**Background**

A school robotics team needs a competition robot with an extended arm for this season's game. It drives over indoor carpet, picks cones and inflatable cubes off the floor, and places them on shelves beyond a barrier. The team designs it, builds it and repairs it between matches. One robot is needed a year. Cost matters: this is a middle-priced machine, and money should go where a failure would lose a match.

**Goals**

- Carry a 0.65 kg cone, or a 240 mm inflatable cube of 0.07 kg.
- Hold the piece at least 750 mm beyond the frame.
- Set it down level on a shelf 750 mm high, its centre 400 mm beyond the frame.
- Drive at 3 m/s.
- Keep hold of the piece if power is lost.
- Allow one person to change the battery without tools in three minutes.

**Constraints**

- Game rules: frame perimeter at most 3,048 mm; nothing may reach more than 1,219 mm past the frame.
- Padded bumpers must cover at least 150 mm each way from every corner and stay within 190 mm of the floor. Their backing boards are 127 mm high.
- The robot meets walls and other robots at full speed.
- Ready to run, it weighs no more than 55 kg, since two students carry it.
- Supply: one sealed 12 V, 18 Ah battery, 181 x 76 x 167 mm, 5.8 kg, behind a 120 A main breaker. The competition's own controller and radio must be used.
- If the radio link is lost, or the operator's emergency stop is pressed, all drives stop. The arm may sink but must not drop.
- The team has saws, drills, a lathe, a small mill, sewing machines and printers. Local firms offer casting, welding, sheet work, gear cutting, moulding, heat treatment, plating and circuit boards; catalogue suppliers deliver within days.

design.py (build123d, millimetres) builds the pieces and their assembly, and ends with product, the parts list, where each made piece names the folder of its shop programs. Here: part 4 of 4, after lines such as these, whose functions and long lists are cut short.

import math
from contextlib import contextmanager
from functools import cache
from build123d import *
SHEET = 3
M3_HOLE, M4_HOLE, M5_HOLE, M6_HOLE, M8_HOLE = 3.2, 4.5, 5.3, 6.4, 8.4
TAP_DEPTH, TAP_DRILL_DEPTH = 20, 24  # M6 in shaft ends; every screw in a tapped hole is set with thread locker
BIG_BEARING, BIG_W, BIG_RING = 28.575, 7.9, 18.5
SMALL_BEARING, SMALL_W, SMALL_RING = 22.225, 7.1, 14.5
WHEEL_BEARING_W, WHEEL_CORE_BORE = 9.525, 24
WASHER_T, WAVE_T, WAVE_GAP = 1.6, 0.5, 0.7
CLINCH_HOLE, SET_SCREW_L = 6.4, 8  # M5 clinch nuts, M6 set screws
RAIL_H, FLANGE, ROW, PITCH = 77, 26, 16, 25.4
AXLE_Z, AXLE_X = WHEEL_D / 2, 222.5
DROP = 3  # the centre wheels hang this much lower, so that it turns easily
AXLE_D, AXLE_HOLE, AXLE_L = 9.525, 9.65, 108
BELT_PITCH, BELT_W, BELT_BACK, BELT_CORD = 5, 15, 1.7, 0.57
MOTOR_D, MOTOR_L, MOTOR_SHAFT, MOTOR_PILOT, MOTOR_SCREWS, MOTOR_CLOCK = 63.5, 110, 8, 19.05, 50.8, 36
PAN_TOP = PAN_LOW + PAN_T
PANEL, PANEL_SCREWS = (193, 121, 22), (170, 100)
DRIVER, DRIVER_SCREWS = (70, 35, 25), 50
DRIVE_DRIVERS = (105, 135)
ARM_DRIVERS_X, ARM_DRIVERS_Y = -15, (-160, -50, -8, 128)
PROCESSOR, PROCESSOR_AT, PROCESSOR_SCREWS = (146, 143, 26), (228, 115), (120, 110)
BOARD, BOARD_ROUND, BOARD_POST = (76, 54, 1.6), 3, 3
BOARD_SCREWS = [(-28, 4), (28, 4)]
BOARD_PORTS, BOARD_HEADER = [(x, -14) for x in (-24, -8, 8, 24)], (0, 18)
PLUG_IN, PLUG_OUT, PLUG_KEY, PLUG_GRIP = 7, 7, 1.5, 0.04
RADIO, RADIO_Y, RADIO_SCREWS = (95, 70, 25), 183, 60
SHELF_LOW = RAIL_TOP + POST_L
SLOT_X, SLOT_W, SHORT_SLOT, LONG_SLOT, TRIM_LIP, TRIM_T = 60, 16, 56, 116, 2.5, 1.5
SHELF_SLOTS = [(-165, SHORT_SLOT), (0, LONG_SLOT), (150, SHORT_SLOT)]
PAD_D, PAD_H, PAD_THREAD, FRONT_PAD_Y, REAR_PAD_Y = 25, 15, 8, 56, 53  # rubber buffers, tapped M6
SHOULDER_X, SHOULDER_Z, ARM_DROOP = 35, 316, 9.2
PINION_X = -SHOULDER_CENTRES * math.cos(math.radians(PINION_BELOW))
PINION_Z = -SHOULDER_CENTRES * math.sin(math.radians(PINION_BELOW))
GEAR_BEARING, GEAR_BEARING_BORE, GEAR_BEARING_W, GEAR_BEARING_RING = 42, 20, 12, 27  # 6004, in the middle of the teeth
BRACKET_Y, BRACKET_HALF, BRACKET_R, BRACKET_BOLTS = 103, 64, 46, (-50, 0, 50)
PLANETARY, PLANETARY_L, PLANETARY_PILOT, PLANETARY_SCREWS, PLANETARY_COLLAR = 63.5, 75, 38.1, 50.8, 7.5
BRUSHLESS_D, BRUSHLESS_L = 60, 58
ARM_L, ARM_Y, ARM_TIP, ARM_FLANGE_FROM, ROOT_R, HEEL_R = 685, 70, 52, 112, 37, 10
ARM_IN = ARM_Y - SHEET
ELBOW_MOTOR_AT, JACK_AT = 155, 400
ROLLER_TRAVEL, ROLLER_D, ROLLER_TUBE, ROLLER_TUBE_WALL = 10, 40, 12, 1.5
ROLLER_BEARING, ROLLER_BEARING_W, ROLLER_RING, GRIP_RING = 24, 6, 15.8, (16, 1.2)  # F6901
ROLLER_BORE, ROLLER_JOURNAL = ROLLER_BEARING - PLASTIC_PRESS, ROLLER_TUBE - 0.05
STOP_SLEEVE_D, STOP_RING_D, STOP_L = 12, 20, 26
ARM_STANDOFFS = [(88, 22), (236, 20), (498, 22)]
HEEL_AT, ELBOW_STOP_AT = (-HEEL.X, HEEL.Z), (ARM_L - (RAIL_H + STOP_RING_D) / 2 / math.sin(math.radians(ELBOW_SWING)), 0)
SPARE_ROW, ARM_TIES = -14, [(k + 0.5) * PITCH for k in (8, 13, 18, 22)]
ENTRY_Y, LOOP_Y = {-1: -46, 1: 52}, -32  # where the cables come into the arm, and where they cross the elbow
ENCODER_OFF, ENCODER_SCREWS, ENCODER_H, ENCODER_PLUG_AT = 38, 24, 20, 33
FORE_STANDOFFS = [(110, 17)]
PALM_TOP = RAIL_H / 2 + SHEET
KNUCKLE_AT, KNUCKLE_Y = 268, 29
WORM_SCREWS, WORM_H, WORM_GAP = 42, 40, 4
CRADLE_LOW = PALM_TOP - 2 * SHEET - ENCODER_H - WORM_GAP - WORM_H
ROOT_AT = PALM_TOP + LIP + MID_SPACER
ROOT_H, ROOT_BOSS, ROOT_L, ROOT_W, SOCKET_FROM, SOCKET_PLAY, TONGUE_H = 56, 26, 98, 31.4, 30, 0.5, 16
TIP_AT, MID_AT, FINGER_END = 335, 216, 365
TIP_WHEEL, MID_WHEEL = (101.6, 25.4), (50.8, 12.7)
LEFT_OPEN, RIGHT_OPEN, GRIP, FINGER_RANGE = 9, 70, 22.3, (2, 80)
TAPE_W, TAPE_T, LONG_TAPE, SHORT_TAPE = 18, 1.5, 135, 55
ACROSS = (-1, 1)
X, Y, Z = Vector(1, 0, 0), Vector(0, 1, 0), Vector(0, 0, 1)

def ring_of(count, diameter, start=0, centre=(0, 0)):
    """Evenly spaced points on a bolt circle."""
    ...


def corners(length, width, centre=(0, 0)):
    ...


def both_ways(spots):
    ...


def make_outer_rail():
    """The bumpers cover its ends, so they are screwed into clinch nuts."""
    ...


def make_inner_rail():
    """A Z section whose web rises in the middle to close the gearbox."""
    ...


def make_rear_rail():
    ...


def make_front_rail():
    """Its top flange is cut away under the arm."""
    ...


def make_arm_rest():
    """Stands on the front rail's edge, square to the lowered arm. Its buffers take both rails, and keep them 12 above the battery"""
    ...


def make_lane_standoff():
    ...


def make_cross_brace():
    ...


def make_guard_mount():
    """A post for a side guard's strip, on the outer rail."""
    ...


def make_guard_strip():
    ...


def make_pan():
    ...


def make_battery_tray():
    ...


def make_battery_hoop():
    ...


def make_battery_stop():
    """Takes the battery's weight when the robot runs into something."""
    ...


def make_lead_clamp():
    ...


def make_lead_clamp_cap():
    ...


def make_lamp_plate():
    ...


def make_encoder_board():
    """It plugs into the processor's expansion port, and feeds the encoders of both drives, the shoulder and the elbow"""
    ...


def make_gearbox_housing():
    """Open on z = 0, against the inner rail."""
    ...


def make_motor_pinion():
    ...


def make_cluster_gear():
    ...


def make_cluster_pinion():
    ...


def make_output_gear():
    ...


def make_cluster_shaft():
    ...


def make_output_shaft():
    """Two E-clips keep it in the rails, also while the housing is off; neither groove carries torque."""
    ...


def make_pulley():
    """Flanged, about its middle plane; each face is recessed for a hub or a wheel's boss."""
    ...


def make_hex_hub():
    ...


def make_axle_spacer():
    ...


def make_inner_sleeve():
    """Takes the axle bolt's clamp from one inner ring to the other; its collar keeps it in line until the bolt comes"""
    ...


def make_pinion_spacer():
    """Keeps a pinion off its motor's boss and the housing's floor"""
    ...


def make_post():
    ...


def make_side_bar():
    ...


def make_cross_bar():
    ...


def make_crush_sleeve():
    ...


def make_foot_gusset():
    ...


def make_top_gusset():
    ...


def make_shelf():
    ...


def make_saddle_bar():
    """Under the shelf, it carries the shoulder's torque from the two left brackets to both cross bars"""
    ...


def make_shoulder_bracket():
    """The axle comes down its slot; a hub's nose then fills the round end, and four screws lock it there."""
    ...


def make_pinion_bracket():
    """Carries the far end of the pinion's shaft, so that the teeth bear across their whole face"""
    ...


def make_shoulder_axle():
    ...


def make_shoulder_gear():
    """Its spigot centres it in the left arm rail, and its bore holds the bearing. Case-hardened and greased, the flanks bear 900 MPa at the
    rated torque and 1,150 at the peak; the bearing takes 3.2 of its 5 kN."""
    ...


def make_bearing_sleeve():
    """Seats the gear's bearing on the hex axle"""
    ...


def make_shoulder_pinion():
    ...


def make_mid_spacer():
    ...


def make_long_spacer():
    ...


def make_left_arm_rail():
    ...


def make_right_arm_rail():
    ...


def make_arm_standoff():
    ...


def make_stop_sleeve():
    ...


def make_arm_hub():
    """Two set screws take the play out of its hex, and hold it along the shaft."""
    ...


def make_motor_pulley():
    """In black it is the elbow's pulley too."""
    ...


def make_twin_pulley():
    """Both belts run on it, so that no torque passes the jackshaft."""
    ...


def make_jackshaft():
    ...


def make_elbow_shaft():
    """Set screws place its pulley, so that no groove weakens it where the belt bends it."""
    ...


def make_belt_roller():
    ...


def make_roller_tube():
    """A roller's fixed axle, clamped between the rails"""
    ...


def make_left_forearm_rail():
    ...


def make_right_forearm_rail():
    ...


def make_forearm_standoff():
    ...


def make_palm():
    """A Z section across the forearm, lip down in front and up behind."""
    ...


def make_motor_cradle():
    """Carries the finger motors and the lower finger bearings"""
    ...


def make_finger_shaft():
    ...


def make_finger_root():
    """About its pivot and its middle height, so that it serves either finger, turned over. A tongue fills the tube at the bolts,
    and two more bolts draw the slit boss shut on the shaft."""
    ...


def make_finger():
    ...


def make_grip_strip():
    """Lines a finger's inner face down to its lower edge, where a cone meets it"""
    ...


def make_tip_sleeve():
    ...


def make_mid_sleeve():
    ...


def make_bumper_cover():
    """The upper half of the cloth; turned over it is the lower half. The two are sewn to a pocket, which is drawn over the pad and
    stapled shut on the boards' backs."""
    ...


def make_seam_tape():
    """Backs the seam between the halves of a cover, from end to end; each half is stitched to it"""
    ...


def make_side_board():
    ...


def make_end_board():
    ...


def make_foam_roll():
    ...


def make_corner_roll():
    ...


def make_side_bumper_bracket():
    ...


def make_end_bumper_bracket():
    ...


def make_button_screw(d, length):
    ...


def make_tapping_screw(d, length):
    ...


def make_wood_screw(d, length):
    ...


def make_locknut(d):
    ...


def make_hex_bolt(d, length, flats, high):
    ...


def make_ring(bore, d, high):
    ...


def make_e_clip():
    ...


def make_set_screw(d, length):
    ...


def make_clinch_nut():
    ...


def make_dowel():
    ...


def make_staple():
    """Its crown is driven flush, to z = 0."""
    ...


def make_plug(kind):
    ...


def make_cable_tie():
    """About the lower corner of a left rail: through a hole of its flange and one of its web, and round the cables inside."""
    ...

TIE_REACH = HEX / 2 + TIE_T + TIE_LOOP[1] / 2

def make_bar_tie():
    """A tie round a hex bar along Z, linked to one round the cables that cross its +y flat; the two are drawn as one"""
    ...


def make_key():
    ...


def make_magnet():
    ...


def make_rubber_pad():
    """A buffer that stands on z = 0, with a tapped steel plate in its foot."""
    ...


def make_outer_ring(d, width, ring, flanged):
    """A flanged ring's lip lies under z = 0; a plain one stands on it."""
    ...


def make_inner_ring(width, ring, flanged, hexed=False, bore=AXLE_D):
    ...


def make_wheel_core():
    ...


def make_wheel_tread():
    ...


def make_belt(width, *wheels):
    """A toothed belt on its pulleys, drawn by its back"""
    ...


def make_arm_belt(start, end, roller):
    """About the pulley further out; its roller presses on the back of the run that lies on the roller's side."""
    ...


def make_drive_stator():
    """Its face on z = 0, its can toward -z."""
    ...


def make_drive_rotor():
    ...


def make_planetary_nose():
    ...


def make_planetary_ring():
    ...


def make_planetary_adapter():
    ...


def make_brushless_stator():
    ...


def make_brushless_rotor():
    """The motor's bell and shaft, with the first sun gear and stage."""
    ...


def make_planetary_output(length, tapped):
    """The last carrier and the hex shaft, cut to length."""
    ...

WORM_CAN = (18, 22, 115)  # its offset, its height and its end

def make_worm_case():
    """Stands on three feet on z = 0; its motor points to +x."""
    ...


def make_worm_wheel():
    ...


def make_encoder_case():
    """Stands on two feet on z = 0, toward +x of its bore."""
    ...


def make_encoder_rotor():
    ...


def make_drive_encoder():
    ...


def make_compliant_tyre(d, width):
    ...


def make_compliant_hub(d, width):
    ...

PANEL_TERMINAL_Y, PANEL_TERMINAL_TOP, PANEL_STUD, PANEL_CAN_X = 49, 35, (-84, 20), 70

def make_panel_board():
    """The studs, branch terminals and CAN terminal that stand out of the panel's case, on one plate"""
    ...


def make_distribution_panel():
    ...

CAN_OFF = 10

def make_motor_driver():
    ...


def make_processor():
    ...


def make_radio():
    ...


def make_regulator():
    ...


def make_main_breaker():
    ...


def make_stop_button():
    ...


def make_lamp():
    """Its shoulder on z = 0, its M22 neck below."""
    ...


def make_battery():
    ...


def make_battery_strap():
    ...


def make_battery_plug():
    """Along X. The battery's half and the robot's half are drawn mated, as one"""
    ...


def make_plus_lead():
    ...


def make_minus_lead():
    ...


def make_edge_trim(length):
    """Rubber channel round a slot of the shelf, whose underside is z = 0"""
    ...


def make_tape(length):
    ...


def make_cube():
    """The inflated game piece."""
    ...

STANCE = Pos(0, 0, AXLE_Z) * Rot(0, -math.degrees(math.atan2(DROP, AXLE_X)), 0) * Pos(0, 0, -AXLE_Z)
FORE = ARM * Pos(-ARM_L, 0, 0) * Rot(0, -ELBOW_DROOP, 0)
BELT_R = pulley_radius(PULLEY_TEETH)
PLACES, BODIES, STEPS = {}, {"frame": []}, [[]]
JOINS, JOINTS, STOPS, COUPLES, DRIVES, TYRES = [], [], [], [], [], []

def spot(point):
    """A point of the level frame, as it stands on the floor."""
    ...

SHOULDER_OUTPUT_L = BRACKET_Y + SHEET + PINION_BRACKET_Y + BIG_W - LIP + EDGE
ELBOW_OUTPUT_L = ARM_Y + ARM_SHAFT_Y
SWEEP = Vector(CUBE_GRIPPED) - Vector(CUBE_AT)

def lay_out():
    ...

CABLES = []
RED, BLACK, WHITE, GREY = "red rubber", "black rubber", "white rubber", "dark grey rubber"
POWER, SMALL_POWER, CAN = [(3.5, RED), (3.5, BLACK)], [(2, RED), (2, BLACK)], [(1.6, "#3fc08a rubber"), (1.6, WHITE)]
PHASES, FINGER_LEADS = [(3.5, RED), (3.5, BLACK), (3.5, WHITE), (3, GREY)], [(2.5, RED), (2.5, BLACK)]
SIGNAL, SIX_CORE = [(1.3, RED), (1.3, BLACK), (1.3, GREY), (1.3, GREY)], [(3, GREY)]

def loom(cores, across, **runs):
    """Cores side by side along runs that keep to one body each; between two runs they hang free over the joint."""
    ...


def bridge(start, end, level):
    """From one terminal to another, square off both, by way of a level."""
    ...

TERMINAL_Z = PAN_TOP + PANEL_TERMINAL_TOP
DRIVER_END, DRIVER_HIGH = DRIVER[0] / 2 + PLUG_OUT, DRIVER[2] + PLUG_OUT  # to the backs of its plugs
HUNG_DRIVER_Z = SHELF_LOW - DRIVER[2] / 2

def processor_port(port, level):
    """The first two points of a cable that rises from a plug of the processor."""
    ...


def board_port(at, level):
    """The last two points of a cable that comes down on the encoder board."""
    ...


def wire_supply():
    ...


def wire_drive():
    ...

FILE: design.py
def wire_can_bus():
    port = lambda end, side, outer: (end * (DRIVE_DRIVERS[0] + outer * CAN_OFF), side * DRIVE_DRIVERS[1], PAN_TOP + DRIVER_HIGH)
    hung = lambda y, side: (ARM_DRIVERS_X, y + side * CAN_OFF, SHELF_LOW - DRIVER_HIGH)
    first, last = port(1, -1, -1), hung(ARM_DRIVERS_Y[-1], 1)
    loom(CAN, X, frame=[*processor_port("bus", 100), (200, 28, 100), (190, 10, 56), (235, -40, 56),
                        (262, -205, 56), (178, -150, 56), (162, first[1], 99), (*first[:2], 99), first])
    loom(CAN, X, frame=bridge(port(1, -1, 1), port(1, 1, 1), 93))
    loom(CAN, Y, frame=bridge(port(1, 1, -1), port(-1, 1, -1), 93))
    loom(CAN, X, frame=bridge(port(-1, 1, 1), port(-1, -1, 1), 93))
    loom(CAN, Y, frame=bridge(port(-1, -1, -1), hung(ARM_DRIVERS_Y[0], -1), 174))
    for here, there in zip(ARM_DRIVERS_Y, ARM_DRIVERS_Y[1:]):
        loom(CAN, X, frame=bridge(hung(here, 1), hung(there, -1), 180))
    loom(CAN, X, frame=[last, (*last[:2], 174), (10, 60, 174), (PANEL_CAN_X, 0, 120), (PANEL_CAN_X, 0, TERMINAL_Z)])


def over_axle(y):
    """The end of a run that rises behind the shoulder axle, and the start of the run that leads on from above it.
    The cable is held only at the shelf and inside the arm, and bows out behind as the arm rises."""
    return [(SLOT_X, y, 262), (SHOULDER_X + 27, y, SHOULDER_Z - 8)], [(-15, y, 27), (-42, y, 25)]


def from_driver(y, slot_y):
    return [(ARM_DRIVERS_X + DRIVER_END, y, HUNG_DRIVER_Z), (SLOT_X, slot_y, HUNG_DRIVER_Z)]


def along_rail(entry_y, y, z):
    """Through the tie under the first standoff, then through the ties in a rail's lower corner."""
    s, under = ARM_STANDOFFS[0][0], ARM_STANDOFFS[0][1] - TIE_REACH
    return [(18 - s, entry_y, under), (-12 - s, entry_y, under), (-165, y, z), (-ARM_TIES[-1] - 11, y, z)]


def wire_arm():
    shoulder_y, left_y, right_y, elbow_y = ARM_DRIVERS_Y
    for y, x, side, way in ((shoulder_y, -40, -1, [(-78, -120, 180), (-70, -55, 160)]), (left_y, -15, -1, [(-70, -40, 168)]),
                            (right_y, -15, 1, [(-70, 5, 168)]), (elbow_y, -40, 1, [(-78, 100, 180), (-70, 55, 160)])):
        terminal = (x, side * PANEL_TERMINAL_Y, TERMINAL_Z)
        loom(POWER, Y, frame=[(ARM_DRIVERS_X - DRIVER_END, y, HUNG_DRIVER_Z), (-72, y, HUNG_DRIVER_Z), *way, (*terminal[:2], 122), terminal])
    can = (SHOULDER_X + PINION_X + BRUSHLESS_D / 2, -BRACKET_Y - SHEET - PLANETARY_L - 14, SHOULDER_Z + PINION_Z)
    loom(PHASES, Y, frame=[*from_driver(shoulder_y, shoulder_y), (SLOT_X, shoulder_y, 245), (SLOT_X - 6, *can[1:]), can])
    can = (BRUSHLESS_D / 2 - ELBOW_MOTOR_AT, ARM_Y + PLANETARY_L + 14, 0)
    rise, onward = over_axle(SHELF_SLOTS[2][0])
    loom(PHASES, Y, frame=from_driver(elbow_y, SHELF_SLOTS[2][0]) + rise, shoulder=[*onward, (-90, *can[1:]), can])
    plug_y, low = ARM_IN - ENCODER_H - PLUG_OUT, SHEET + 1.7 - RAIL_H / 2
    at_elbow = [(ENCODER_PLUG_AT - ARM_L, y, z) for y, z in ((plug_y - 12, -24), (plug_y - 12, 0), (plug_y, 0))]
    at_shoulder = [(-ENCODER_PLUG_AT, y, z) for y, z in ((plug_y - 12, 26), (plug_y - 12, 0), (plug_y, 0))]
    for wrap, port, run in ((plug_y, BOARD_PORTS[3], [(-42, plug_y, 25), *along_rail(ENTRY_Y[1], 60, low), *at_elbow]), (plug_y - 12, BOARD_PORTS[2], at_shoulder)):
        rise, onward = over_axle(wrap)
        loom(SIX_CORE, X, frame=[*board_port(port, 94 + wrap)[::-1], (130, wrap, 150), (SLOT_X, wrap, 185), *rise], shoulder=[onward[0], *run])


def wire_fingers():
    """Each finger's motor pair and encoder cable run side by side from its driver. Between the ties on the two standoffs they hang under
    the elbow shaft, beside the pulley, with 20 to spare when the forearm is folded fully up."""
    (s, z), = FORE_STANDOFFS
    stop, over, plug_s = ELBOW_STOP_AT[0], z + TIE_REACH, KNUCKLE_AT + ENCODER_PLUG_AT
    for y, way in zip(ARM_DRIVERS_Y[1:], ACROSS):
        can = (WORM_CAN[2] - KNUCKLE_AT, way * KNUCKLE_Y + WORM_CAN[0], CRADLE_LOW + SHEET + WORM_CAN[1])
        plug = (-plug_s, way * KNUCKLE_Y, PALM_TOP - SHEET - ENCODER_H - PLUG_OUT)
        to_encoder = [(-175, way * 3, over), (-plug_s, way * 3, over), (-plug_s, way * 3, 0), (*plug[:2], 0), plug]
        for cores, off, turn, tail in ((FINGER_LEADS, 1.6, 12, [(-134, *can[1:]), can]), (SIX_CORE, -2.6, 28, to_encoder)):
            wrap, loop = ENTRY_Y[-1] + way * 4.2 + off, LOOP_Y + way * 4.2 + off
            rise, onward = over_axle(wrap)
            to_loop = [(12 - stop, loop, TIE_REACH), (-14 - stop, loop, TIE_REACH), (-14 - stop, loop, -8)]
            loom(cores, Y, frame=from_driver(y + off, wrap) + rise, shoulder=[*onward, *along_rail(wrap, off - 60.2, way * 1.6 - 32.2), *to_loop],
                 elbow=[(14 - s, loop, 0), (14 - s, loop, over), (-s - turn, loop, over), *tail])


def lay_cables():
    wire_supply()
    wire_drive()
    wire_can_bus()
    wire_arm()
    wire_fingers()

# ---------------------------------------------------------------- product

SHEET_AL, BAR_AL = ("aluminium 5052-H32", "aluminium"), ("aluminium 6061-T6", "aluminium")
GEAR_STEEL = ("case-hardening steel 16MnCr5", "blackened steel")
SHAFT_STEEL, MILD_STEEL = ("steel C45", "zinc steel"), ("structural steel S355", "zinc steel")
BLACK_PRINT, BLACK_ACETAL = ("PA12", "black plastic"), ("acetal (POM)", "black plastic")
PLYWOOD, FOAM = ("plywood", "plywood"), ("foam", "yellow foam")
STANDARDS = {"Screw": "ISO7380", "Bolt": "ISO4017", "Locknut": "ISO7040", "Washer": "ISO7089", "Tapping": "TAPPING", "Wood": "WOOD",
             "Setscrew": "ISO4026", "Clinch": "CLINCH", "Dowel": "ISO2338"}
COARSE = {3: 0.5, 4: 0.7, 5: 0.8, 6: 1, 22: 1.5, AXLE_D: 25.4 / 16}


def made(kind, *names):
    return {name: {"folder": name.lower().replace(" ", "_"), "material": kind[0], "finish": kind[1]} for name in names}


def unit(name, parts):
    """The parts of one bought unit: piece: (finish, material, grams, threads)."""
    return {piece: {"bought": name, "finish": finish, "material": material, "grams": grams, **({"threads": threads} if threads else {})}
            for piece, (finish, material, grams, *threads) in parts.items()}

def threaded(spots, d, z0, z1, male=False):
    return [{"male": male, "d": d, "pitch": COARSE[d], "from": [x, y, z0], "to": [x, y, z1]} for x, y in spots]


def rings(piece, name, grams):
    return unit(name, {piece + " outer ring": ("steel", "bearing steel 100Cr6", 0.7 * grams), piece + " inner ring": ("steel", "bearing steel 100Cr6", 0.3 * grams)})


def placed(piece, shape):
    return [STANCE * place * shape for place in PLACES[piece]]


def pieces():
    centre, black, steel, alloy = [(0, 0)], "black plastic", "steel C45", "aluminium 6061-T6"
    return {
        **made(SHEET_AL, "Outer rail", "Inner rail", "Front rail", "Rear rail", "Foot gusset", "Shelf", "Left arm rail", "Right arm rail",
               "Left forearm rail", "Right forearm rail", "Palm", "Motor cradle"),
        **made(BAR_AL, "Lane standoff", "Cross brace", "Hex hub", "Axle spacer", "Post", "Side bar", "Cross bar", "Crush sleeve", "Saddle bar",
               "Arm standoff", "Forearm standoff", "Finger", "Tip sleeve", "Mid sleeve", "Side bumper bracket", "End bumper bracket",
               "Inner sleeve", "Arm hub", "Stop sleeve"),
        **made(BLACK_PRINT, "Guard mount", "Lead clamp", "Lead clamp cap", "Pulley", "Twin pulley", "Arm rest"),
        **made(("ABS", "black plastic"), "Pan"),
        **made(("ABS", "dark grey plastic"), "Guard strip"),
        **made(("rubber EPDM", "light grey rubber"), "Grip strip"),
        **made((SHEET_AL[0], "black paint"), "Battery tray", "Battery hoop", "Battery stop", "Top gusset"),
        **made(("PC", "clear"), "Lamp plate"),
        **made(("FR4", "green plastic"), "Encoder board"),
        **made(BLACK_ACETAL, "Gearbox housing", "Pinion spacer", "Mid spacer", "Long spacer", "Belt roller"),
        **made(GEAR_STEEL, "Motor pinion", "Cluster gear", "Cluster pinion", "Output gear", "Shoulder pinion", "Shoulder gear"),
        **made(SHAFT_STEEL, "Cluster shaft", "Output shaft", "Shoulder axle", "Jackshaft", "Elbow shaft", "Finger shaft", "Bearing sleeve"),
        **made(("PA12", "light grey plastic"), "Motor pulley"),
        "Elbow pulley": made(BLACK_PRINT, "Motor pulley")["Motor pulley"],
        **made(MILD_STEEL, "Shoulder bracket", "Pinion bracket", "Roller tube"),
        **made(("PA12", "white plastic"), "Finger root"),
        **made(PLYWOOD, "Side board", "End board"),
        **made(FOAM, "Foam roll", "Corner roll"),
        "Red cover": {"folder": "bumper_cover", "material": "fabric", "finish": "#cf1f3c fabric"},
        "Blue cover": {"folder": "bumper_cover", "material": "fabric", "finish": "#1d55a6 fabric"},
        **{piece: {"bought": f"{STANDARDS[piece.split()[0]]} {piece.split()[1]}"} for piece in PLACES if piece.split()[0] in STANDARDS},
        "E-clip": {"bought": "DIN6799 10"},
        "Wave washer": {"bought": "DIN137 M8"},
        "Encoder magnet": {"bought": "MAGNET 6x3"},
        **unit("rubber buffer 25 x 15, tapped M6", {"Rubber pad": (BLACK, "rubber NR", 16, *threaded(centre, 6, 0, PAD_THREAD))}),
        **unit("rubber sleeve 12 x 20 x 26", {"Stop ring": (BLACK, "rubber NR", 6)}),
        **rings("Hex bearing", "flanged ball bearing FR8ZZ, 12.7 hex x 28.575 x 7.9", 24),
        **rings("Cluster bearing", "flanged ball bearing FR6ZZ, 9.525 x 22.225 x 7.1", 12),
        **rings("Housing bearing", "ball bearing R6ZZ, 9.525 x 22.225 x 7.1", 11),
        **rings("Wheel bearing", "ball bearing 1614ZZ, 9.525 x 28.575 x 9.525", 29),
        **rings("Gear bearing", "ball bearing 6004ZZ, 20 x 42 x 12", 69),
        **rings("Roller bearing", "flanged ball bearing F6901ZZ, 12 x 24 x 6", 12),
        **unit("6 inch traction wheel, 80A tread", {"Wheel core": (black, "PC", 165), "Wheel tread": ("#e6e1d3 rubber", "TPU", 100)}),
        **unit("4 inch compliant wheel, 35A", {"Tip wheel tyre": ("#45c226 rubber", "TPU", 130), "Tip wheel hub": (black, "PA6", 30)}),
        **unit("2 inch compliant wheel, 35A", {"Mid wheel tyre": ("#6fd04a rubber", "TPU", 17), "Mid wheel hub": ("#6fd04a plastic", "PA6", 4)}),
        **unit("toothed belt HTD 655-5M-15", {"Drive belt": ("black rubber", "rubber CR", 38)}),
        **unit("high-torque toothed belt HTD 750-5M-25", {"Motor belt": ("black rubber", "rubber CR", 70)}),
        **unit("high-torque toothed belt HTD 830-5M-25", {"Elbow belt": ("black rubber", "rubber CR", 78)}),
        **unit("CIM brushed motor 12 V 337 W", {
            "Drive motor stator": ("black paint", steel, 830, *threaded(ring_of(2, MOTOR_SCREWS), 5, 0, -10)),
            "Drive motor rotor": ("steel", steel, 440)}),
        **unit("NEO brushless motor 12 V 400 W with Hall encoder on a 100:1 planetary gearbox", {
            "Arm motor stator": ("black paint", alloy, 255), "Arm motor rotor": ("steel", steel, 260),
            "Planetary adapter": ("aluminium", alloy, 110), "Planetary ring": ("blackened steel", steel, 330),
            "Planetary nose": ("aluminium", alloy, 130, *threaded(ring_of(4, PLANETARY_SCREWS, 45), 5, 0, -12)),
            "Shoulder gearbox shaft": ("steel", steel, 180),
            "Elbow gearbox shaft": ("steel", steel, 290, *threaded(centre, 6, ELBOW_OUTPUT_L, ELBOW_OUTPUT_L - TAP_DEPTH))}),
        **unit("worm gear motor 12 V 179:1, hollow hex output", {
            "Finger motor case": ("black paint", steel, 400, *threaded(ring_of(3, WORM_SCREWS, 60), 5, 0, 12)),
            "Finger motor wheel": ("steel", steel, 45)}),
        **unit("through-bore absolute encoder 5 V, 12.7 hex, six pins", {
            "Joint encoder case": (black, "ABS", 20, *threaded([(ENCODER_OFF, way * ENCODER_SCREWS / 2) for way in ACROSS], 4, 0, 10)),
            "Joint encoder rotor": ("grey plastic", "acetal (POM)", 5)}),
        **unit("magnetic encoder 5 V", {"Drive encoder": (black, "ABS", 8)}),
        **unit("sealed lead battery 12 V 18 Ah", {"Battery": ("#aeb6bd plastic", "ABS", 5800)}),
        **unit("two-pole connector SB50, 120 A, both halves, with 6 AWG leads and lugs", {
            "Battery plug": ("#d8243c plastic", "PC", 70), "Plus lead": (RED, "copper", 45), "Minus lead": (BLACK, "copper", 50)}),
        "Cube": {"bought": "inflatable game cube 240 mm", "finish": "#6244d6 plastic", "material": "PVC", "grams": 75, "prop": True},
        **unit("rubber edge trim for 3 mm sheet, 130 long", {"Short trim": (BLACK, "rubber EPDM", 3)}),
        **unit("rubber edge trim for 3 mm sheet, 250 long", {"Long trim": (BLACK, "rubber EPDM", 5)}),
        **unit("hook-and-loop strap 25 mm", {"Battery strap": ("black fabric", "fabric", 20)}),
        **unit("hook-and-loop tape 18 mm", {"Long tape": ("white fabric", "fabric", 1)}),
        **unit("hook-and-loop tab 18 x 55", {"Short tape": ("white fabric", "fabric", 0.5)}),
        **unit("main circuit breaker and stop switch 12 V 120 A", {"Main breaker": (black, "bakelite", 115), "Stop button": ("red plastic", "PA6", 1)}),
        **unit("power distribution panel 12 V with 40 A and 20 A self-resetting branch breakers", {
            "Distribution panel": (black, "ABS", 380, *threaded(corners(*PANEL_SCREWS), 4, 0, 9)), "Panel board": ("dark grey plastic", "FR4", 300)}),
        **unit("motor driver 12 V 60 A, 150 A peak, with current limit, CAN and encoder input", {"Motor driver": (black, "ABS", 113, *threaded(both_ways([(DRIVER_SCREWS / 2, 0)]), 4, 0, 9))}),
        **unit("roboRIO robot controller 12 V 5 W", {"Processor": ("dark grey plastic", "ABS", 330, *threaded(corners(*PROCESSOR_SCREWS), 4, 0, 9),
                                                                *threaded(BOARD_SCREWS, 3, PROCESSOR[2], PROCESSOR[2] - 8))}),
        **unit("wireless access point 12 V 6 W", {"Radio": ("white plastic", "ABS", 90, *threaded(both_ways([(RADIO_SCREWS / 2, 0)]), 4, 0, 9))}),
        **unit("voltage regulator module 12 V 2 A", {"Radio regulator": (black, "ABS", 45)}),
        **unit("amber LED signal lamp 12 V 0.7 W, 22 mm", {"Signal lamp": ("#ff8c1a plastic", "PC", 40, *threaded(centre, 22, 0, -28, True))}),
        **unit("panel nut M22 x 1.5", {"Lamp nut": (black, "PA6", 3, *threaded(centre, 22, 0, 6))}),
        **unit("parallel key DIN 6885 2 x 2 x 10", {"Key": ("steel", steel, 0.3)}),
        **unit("push-on retaining clip 8 mm", {"Push-on clip": ("blackened steel", "spring steel", 0.5)}),
        **unit("self-locking retaining clip (grip ring) for a plain 12 mm shaft", {"Grip clip": ("blackened steel", "spring steel", 0.8)}),
        **unit("nylon spacer 3.2 x 6 x 3", {"Board spacer": ("white plastic", "PA6", 0.1)}),
        **unit("keyed plug, 2 poles, 60 A", {"Supply plug": ("red plastic", "PA6", 4)}),
        **unit("keyed plug, 3 poles, 60 A, with 6 signal pins", {"Motor plug": (black, "PA6", 6)}),
        **unit("keyed screw terminal plug, 2 poles at 3.5, 10 A", {"Terminal plug": (black, "PA6", 1.5)}),
        **unit("keyed plug JST PH, 4 pins", {"Signal plug": ("white plastic", "PA6", 0.3)}),
        **unit("keyed plug JST PH, 6 pins", {"Encoder plug": ("white plastic", "PA6", 0.4)}),
        **unit("plug RJ45", {"Network plug": ("grey plastic", "PC", 1.5)}),
        **unit("cable tie 3.6 x 100", {"Cable tie": ("white plastic", "PA6", 0.4)}),
        **unit("two linked cable ties 3.6 x 100", {"Bar tie": ("white plastic", "PA6", 0.8)}),
        **unit("woven seam tape 24 mm", {"Seam tape": ("white fabric", "fabric", 3)}),
        **unit("staple type 53, 11.4 x 10", {"Staple": ("zinc steel", "mild steel S235", 0.1)}),
        **unit("large washer ISO 7093 M6", {"Shaft washer": ("zinc steel", "mild steel S235", 2.8)}),
        **unit("hex bolt 3/8-16 x 4.25 inch", {"Axle bolt": ("zinc steel", "bolt steel 23MnB4", 68, *threaded(centre, AXLE_D, 25 - AXLE_L, -AXLE_L, True))}),
        **unit("nylon-insert nut 3/8-16", {"Axle nut": ("zinc steel", "mild steel S235", 8, *threaded(centre, AXLE_D, 0, 8.4))}),
    }


if __name__ == "__main__":
    lay_out()
    lay_cables()
    assembly = Compound(children=[
        *placed("Outer rail", make_outer_rail()),  # Outer rail
        *placed("Inner rail", make_inner_rail()),  # Inner rail
        *placed("Front rail", make_front_rail()),  # Front rail
        *placed("Rear rail", make_rear_rail()),  # Rear rail
        *placed("Lane standoff", make_lane_standoff()),  # Lane standoff
        *placed("Cross brace", make_cross_brace()),  # Cross brace
        *placed("Guard mount", make_guard_mount()),  # Guard mount
        *placed("Guard strip", make_guard_strip()),  # Guard strip
        *placed("Arm rest", make_arm_rest()),  # Arm rest
        *placed("Pan", make_pan()),  # Pan
        *placed("Battery tray", make_battery_tray()),  # Battery tray
        *placed("Battery hoop", make_battery_hoop()),  # Battery hoop
        *placed("Battery stop", make_battery_stop()),  # Battery stop
        *placed("Lead clamp", make_lead_clamp()),  # Lead clamp
        *placed("Lead clamp cap", make_lead_clamp_cap()),  # Lead clamp cap
        *placed("Lamp plate", make_lamp_plate()),  # Lamp plate
        *placed("Encoder board", make_encoder_board()),  # Encoder board
        *placed("Gearbox housing", make_gearbox_housing()),  # Gearbox housing
        *placed("Motor pinion", make_motor_pinion()),  # Motor pinion
        *placed("Pinion spacer", make_pinion_spacer()),  # Pinion spacer
        *placed("Cluster gear", make_cluster_gear()),  # Cluster gear
        *placed("Cluster pinion", make_cluster_pinion()),  # Cluster pinion
        *placed("Output gear", make_output_gear()),  # Output gear
        *placed("Cluster shaft", make_cluster_shaft()),  # Cluster shaft
        *placed("Output shaft", make_output_shaft()),  # Output shaft
        *placed("Pulley", make_pulley()),  # Pulley
        *placed("Motor pulley", make_motor_pulley()),  # Motor pulley
        *placed("Elbow pulley", make_motor_pulley()),  # Elbow pulley
        *placed("Twin pulley", make_twin_pulley()),  # Twin pulley
        *placed("Hex hub", make_hex_hub()),  # Hex hub
        *placed("Arm hub", make_arm_hub()),  # Arm hub
        *placed("Axle spacer", make_axle_spacer()),  # Axle spacer
        *placed("Inner sleeve", make_inner_sleeve()),  # Inner sleeve
        *placed("Post", make_post()),  # Post
        *placed("Side bar", make_side_bar()),  # Side bar
        *placed("Cross bar", make_cross_bar()),  # Cross bar
        *placed("Crush sleeve", make_crush_sleeve()),  # Crush sleeve
        *placed("Foot gusset", make_foot_gusset()),  # Foot gusset
        *placed("Top gusset", make_top_gusset()),  # Top gusset
        *placed("Shelf", make_shelf()),  # Shelf
        *placed("Saddle bar", make_saddle_bar()),  # Saddle bar
        *placed("Shoulder bracket", make_shoulder_bracket()),  # Shoulder bracket
        *placed("Pinion bracket", make_pinion_bracket()),  # Pinion bracket
        *placed("Shoulder axle", make_shoulder_axle()),  # Shoulder axle
        *placed("Shoulder gear", make_shoulder_gear()),  # Shoulder gear
        *placed("Bearing sleeve", make_bearing_sleeve()),  # Bearing sleeve
        *placed("Shoulder pinion", make_shoulder_pinion()),  # Shoulder pinion
        *placed("Mid spacer", make_mid_spacer()),  # Mid spacer
        *placed("Long spacer", make_long_spacer()),  # Long spacer
        *placed("Left arm rail", make_left_arm_rail()),  # Left arm rail
        *placed("Right arm rail", make_right_arm_rail()),  # Right arm rail
        *placed("Arm standoff", make_arm_standoff()),  # Arm standoff
        *placed("Stop sleeve", make_stop_sleeve()),  # Stop sleeve
        *placed("Roller tube", make_roller_tube()),  # Roller tube
        *placed("Jackshaft", make_jackshaft()),  # Jackshaft
        *placed("Elbow shaft", make_elbow_shaft()),  # Elbow shaft
        *placed("Belt roller", make_belt_roller()),  # Belt roller
        *placed("Left forearm rail", make_left_forearm_rail()),  # Left forearm rail
        *placed("Right forearm rail", make_right_forearm_rail()),  # Right forearm rail
        *placed("Forearm standoff", make_forearm_standoff()),  # Forearm standoff
        *placed("Palm", make_palm()),  # Palm
        *placed("Motor cradle", make_motor_cradle()),  # Motor cradle
        *placed("Finger shaft", make_finger_shaft()),  # Finger shaft
        *placed("Finger root", make_finger_root()),  # Finger root
        *placed("Finger", make_finger()),  # Finger
        *placed("Grip strip", make_grip_strip()),  # Grip strip
        *placed("Tip sleeve", make_tip_sleeve()),  # Tip sleeve
        *placed("Mid sleeve", make_mid_sleeve()),  # Mid sleeve
        *placed("Side board", make_side_board()),  # Side board
        *placed("End board", make_end_board()),  # End board
        *placed("Foam roll", make_foam_roll()),  # Foam roll
        *placed("Corner roll", make_corner_roll()),  # Corner roll
        *placed("Side bumper bracket", make_side_bumper_bracket()),  # Side bumper bracket
        *placed("End bumper bracket", make_end_bumper_bracket()),  # End bumper bracket
        *placed("Red cover", make_bumper_cover()),  # Red cover
        *placed("Blue cover", make_bumper_cover()),  # Blue cover
        *placed("Seam tape", make_seam_tape()),  # Seam tape
        *placed("Staple", make_staple()),  # Staple
        *placed("Wheel core", make_wheel_core()),  # Wheel core
        *placed("Wheel tread", make_wheel_tread()),  # Wheel tread
        *placed("Hex bearing outer ring", make_outer_ring(BIG_BEARING, BIG_W, BIG_RING, True)),  # Hex bearing outer ring
        *placed("Hex bearing inner ring", make_inner_ring(BIG_W, BIG_RING, True, True)),  # Hex bearing inner ring
        *placed("Cluster bearing outer ring", make_outer_ring(SMALL_BEARING, SMALL_W, SMALL_RING, True)),  # Cluster bearing outer ring
        *placed("Cluster bearing inner ring", make_inner_ring(SMALL_W, SMALL_RING, True)),  # Cluster bearing inner ring
        *placed("Housing bearing outer ring", make_outer_ring(SMALL_BEARING, SMALL_W, SMALL_RING, False)),  # Housing bearing outer ring
        *placed("Housing bearing inner ring", make_inner_ring(SMALL_W, SMALL_RING, False)),  # Housing bearing inner ring
        *placed("Wheel bearing outer ring", make_outer_ring(BIG_BEARING, WHEEL_BEARING_W, SMALL_RING, False)),  # Wheel bearing outer ring
        *placed("Wheel bearing inner ring", make_inner_ring(WHEEL_BEARING_W, SMALL_RING, False)),  # Wheel bearing inner ring
        *placed("Gear bearing outer ring", make_outer_ring(GEAR_BEARING, GEAR_BEARING_W, GEAR_BEARING_RING, False)),  # Gear bearing outer ring
        *placed("Gear bearing inner ring", make_inner_ring(GEAR_BEARING_W, GEAR_BEARING_RING, False, bore=GEAR_BEARING_BORE)),  # Gear bearing inner ring
        *placed("Roller bearing outer ring", make_outer_ring(ROLLER_BEARING, ROLLER_BEARING_W, ROLLER_RING, True)),  # Roller bearing outer ring
        *placed("Roller bearing inner ring", make_inner_ring(ROLLER_BEARING_W, ROLLER_RING, True, bore=ROLLER_TUBE)),  # Roller bearing inner ring
        *placed("Drive belt", make_belt(BELT_W, (0, 0, BELT_R), (math.hypot(AXLE_X, DROP), 0, BELT_R))),  # Drive belt
        *placed("Motor belt", make_arm_belt(ELBOW_MOTOR_AT, JACK_AT, "motor")),  # Motor belt
        *placed("Elbow belt", make_arm_belt(JACK_AT, ARM_L, "elbow")),  # Elbow belt
        *placed("Drive motor stator", make_drive_stator()),  # Drive motor stator
        *placed("Drive motor rotor", make_drive_rotor()),  # Drive motor rotor
        *placed("Arm motor stator", make_brushless_stator()),  # Arm motor stator
        *placed("Arm motor rotor", make_brushless_rotor()),  # Arm motor rotor
        *placed("Planetary adapter", make_planetary_adapter()),  # Planetary adapter
        *placed("Planetary ring", make_planetary_ring()),  # Planetary ring
        *placed("Planetary nose", make_planetary_nose()),  # Planetary nose
        *placed("Shoulder gearbox shaft", make_planetary_output(SHOULDER_OUTPUT_L, False)),  # Shoulder gearbox shaft
        *placed("Elbow gearbox shaft", make_planetary_output(ELBOW_OUTPUT_L, True)),  # Elbow gearbox shaft
        *placed("Finger motor case", make_worm_case()),  # Finger motor case
        *placed("Finger motor wheel", make_worm_wheel()),  # Finger motor wheel
        *placed("Joint encoder case", make_encoder_case()),  # Joint encoder case
        *placed("Joint encoder rotor", make_encoder_rotor()),  # Joint encoder rotor
        *placed("Drive encoder", make_drive_encoder()),  # Drive encoder
        *placed("Encoder magnet", make_magnet()),  # Encoder magnet
        *placed("Tip wheel tyre", make_compliant_tyre(*TIP_WHEEL)),  # Tip wheel tyre
        *placed("Tip wheel hub", make_compliant_hub(*TIP_WHEEL)),  # Tip wheel hub
        *placed("Mid wheel tyre", make_compliant_tyre(*MID_WHEEL)),  # Mid wheel tyre
        *placed("Mid wheel hub", make_compliant_hub(*MID_WHEEL)),  # Mid wheel hub
        *placed("Battery", make_battery()),  # Battery
        *placed("Battery strap", make_battery_strap()),  # Battery strap
        *placed("Main breaker", make_main_breaker()),  # Main breaker
        *placed("Stop button", make_stop_button()),  # Stop button
        *placed("Distribution panel", make_distribution_panel()),  # Distribution panel
        *placed("Panel board", make_panel_board()),  # Panel board
        *placed("Motor driver", make_motor_driver()),  # Motor driver
        *placed("Processor", make_processor()),  # Processor
        *placed("Radio", make_radio()),  # Radio
        *placed("Radio regulator", make_regulator()),  # Radio regulator
        *placed("Signal lamp", make_lamp()),  # Signal lamp
        *placed("Lamp nut", make_ring(22, 30, 6)),  # Lamp nut
        *placed("Short trim", make_edge_trim(SHORT_SLOT)),  # Short trim
        *placed("Long trim", make_edge_trim(LONG_SLOT)),  # Long trim
        *placed("Wave washer", make_ring(8.4, 16, WAVE_T)),  # Wave washer
        *placed("Rubber pad", make_rubber_pad()),  # Rubber pad
        *placed("Stop ring", make_ring(STOP_SLEEVE_D, STOP_RING_D, STOP_L)),  # Stop ring
        *placed("Supply plug", make_plug("Supply plug")),  # Supply plug
        *placed("Motor plug", make_plug("Motor plug")),  # Motor plug
        *placed("Terminal plug", make_plug("Terminal plug")),  # Terminal plug
        *placed("Signal plug", make_plug("Signal plug")),  # Signal plug
        *placed("Encoder plug", make_plug("Encoder plug")),  # Encoder plug
        *placed("Network plug", make_plug("Network plug")),  # Network plug
        *placed("Cable tie", make_cable_tie()),  # Cable tie
        *placed("Bar tie", make_bar_tie()),  # Bar tie
        *placed("Board spacer", make_ring(M3_HOLE, 6, BOARD_POST)),  # Board spacer
        *placed("Long tape", make_tape(LONG_TAPE)),  # Long tape
        *placed("Short tape", make_tape(SHORT_TAPE)),  # Short tape
        *placed("Key", make_key()),  # Key
        *placed("Push-on clip", make_ring(MOTOR_SHAFT, 14, 0.8)),  # Push-on clip
        *placed("Grip clip", make_ring(ROLLER_JOURNAL, *GRIP_RING)),  # Grip clip
        *placed("Dowel 4x12", make_dowel()),  # Dowel 4x12
        *placed("Clinch M5", make_clinch_nut()),  # Clinch M5
        *placed("Setscrew M6x8", make_set_screw(6, SET_SCREW_L)),  # Setscrew M6x8
        *placed("E-clip", make_e_clip()),  # E-clip
        *placed("Shaft washer", make_ring(6.4, 18, WASHER_T)),  # Shaft washer
        *placed("Washer M8", make_ring(8.4, 16, WASHER_T)),  # Washer M8
        *placed("Axle bolt", make_hex_bolt(AXLE_D, AXLE_L, 14.3, 6)),  # Axle bolt
        *placed("Bolt M8x160", make_hex_bolt(8, 160, 13, 5.3)),  # Bolt M8x160
        *placed("Battery plug", make_battery_plug()),  # Battery plug
        *placed("Plus lead", make_plus_lead()),  # Plus lead
        *placed("Minus lead", make_minus_lead()),  # Minus lead
        *placed("Cube", make_cube()),  # Cube
        *placed("Axle nut", make_locknut(AXLE_D)),  # Axle nut
        *placed("Bolt M8x100", make_hex_bolt(8, 100, 13, 5.3)),  # Bolt M8x100
        *placed("Bolt M8x80", make_hex_bolt(8, 80, 13, 5.3)),  # Bolt M8x80
        *placed("Locknut M5", make_locknut(5)),  # Locknut M5
        *placed("Locknut M6", make_locknut(6)),  # Locknut M6
        *placed("Locknut M8", make_locknut(8)),  # Locknut M8
        *placed("Screw M3x10", make_button_screw(3, 10)),  # Screw M3x10
        *placed("Screw M4x10", make_button_screw(4, 10)),  # Screw M4x10
        *placed("Screw M4x12", make_button_screw(4, 12)),  # Screw M4x12
        *placed("Screw M5x10", make_button_screw(5, 10)),  # Screw M5x10
        *placed("Screw M5x12", make_button_screw(5, 12)),  # Screw M5x12
        *placed("Screw M5x16", make_button_screw(5, 16)),  # Screw M5x16
        *placed("Screw M5x25", make_button_screw(5, 25)),  # Screw M5x25
        *placed("Screw M5x30", make_button_screw(5, 30)),  # Screw M5x30
        *placed("Screw M5x35", make_button_screw(5, 35)),  # Screw M5x35
        *placed("Screw M5x40", make_button_screw(5, 40)),  # Screw M5x40
        *placed("Screw M5x50", make_button_screw(5, 50)),  # Screw M5x50
        *placed("Screw M6x16", make_button_screw(6, 16)),  # Screw M6x16
        *placed("Screw M6x20", make_button_screw(6, 20)),  # Screw M6x20
        *placed("Screw M6x35", make_button_screw(6, 35)),  # Screw M6x35
        *placed("Screw M6x45", make_button_screw(6, 45)),  # Screw M6x45
        *placed("Screw M6x50", make_button_screw(6, 50)),  # Screw M6x50
        *placed("Tapping 2.9x9.5", make_tapping_screw(2.9, 9.5)),  # Tapping 2.9x9.5
        *placed("Tapping 4.8x32", make_tapping_screw(4.8, 32)),  # Tapping 4.8x32
        *placed("Wood 4x20", make_wood_screw(4, 20)),  # Wood 4x20
        *placed("Wood 4x40", make_wood_screw(4, 40)),  # Wood 4x40
    ])

    product = {
        "name": "Six-wheel competition robot with a two-link arm and wheeled gripper",
        "yearly": 1,
        "pieces": pieces(),
        "bodies": BODIES,
        "joins": JOINS,
        "joints": JOINTS,
        "stops": STOPS,
        "couples": COUPLES,
        "drives": DRIVES,
        "rolls": {"along": [-1, 0, 0], "wheels": TYRES},
        "tools": [{"on": "Palm-1", "at": spot((FORE * Pos(-KNUCKLE_AT - TIP_AT + 30, 0, ROOT_AT + ROOT_H)).position), "payload_kg": 0.65}],
        "beside": ["Cube-1"],
        "order": STEPS[0],
        # Supply: the 12 V 18 Ah battery, through its plug and the 120 A main breaker (6 AWG), whose red button cuts everything, to the panel.
        # The breakers are thermal: they pass a start's current, and the controller keeps the sum of all motors under 120 A over any 10 s.
        # 12 V, 4 x 40 A: four drivers on the pan (12 AWG), each with a pair to its drive motor.
        # 12 V, 2 x 40 A: two drivers under the shelf, each with three phases and a Hall cable to the shoulder or elbow motor.
        # 12 V, 2 x 20 A: two drivers under the shelf, each with a 16 AWG pair to a finger motor and six cores to that finger's absolute encoder.
        # 12 V, 10 A: the processor; it switches the signal lamp, and commands all drivers and reads the panel over one CAN pair.
        # 12 V, 2 A: the regulator, then the radio, which has an Ethernet cable to the processor.
        # 5 V, 0.5 A: from the processor's expansion port to the encoder board, then by four cores to each drive encoder, and by six
        # (supply, return, A, B, index, absolute angle) to the shoulder's and the elbow's.
        # There are no brakes or fans; the fingers' worms lock. The emergency stop is on the operator's console, and a lost
        # link acts like it: the drivers stay powered and short their motors, and the arm sinks at about 3 degrees a second onto a rubber stop.
        # The breaker is the service switch, opened once the arm lies on a stop; for a battery change that is the rear one.
        # With the arm out, the controller starts and stops the robot at 2.5 m/s2 at most, since it would tip at 3.
        # Belts and the shoulder's greased gears run open: it is handled only with the breaker off.
        "cables": CABLES,
        "show": [
            {"move": {"left finger": 35}, "seconds": 0.4},
            {"move": {"right finger": GRIP - RIGHT_OPEN, "cube": SWEEP.length}, "seconds": 0.9},
            {"move": {"left finger": GRIP - LEFT_OPEN}, "seconds": 0.3},
            {"move": {"shoulder": 70, "elbow": -60}, "seconds": 1.3},
            {"move": {"roll": 600}, "seconds": 1.2},
            {"move": {"shoulder": 45, "elbow": -15}, "seconds": 0.8},
            {"move": {"shoulder": 0, "elbow": 0}, "seconds": 1},
            {"move": {"left finger": 35, "right finger": -20}, "seconds": 0.4},
        ],
        "spec": {"grams": 42000, "volts": 12},
    }
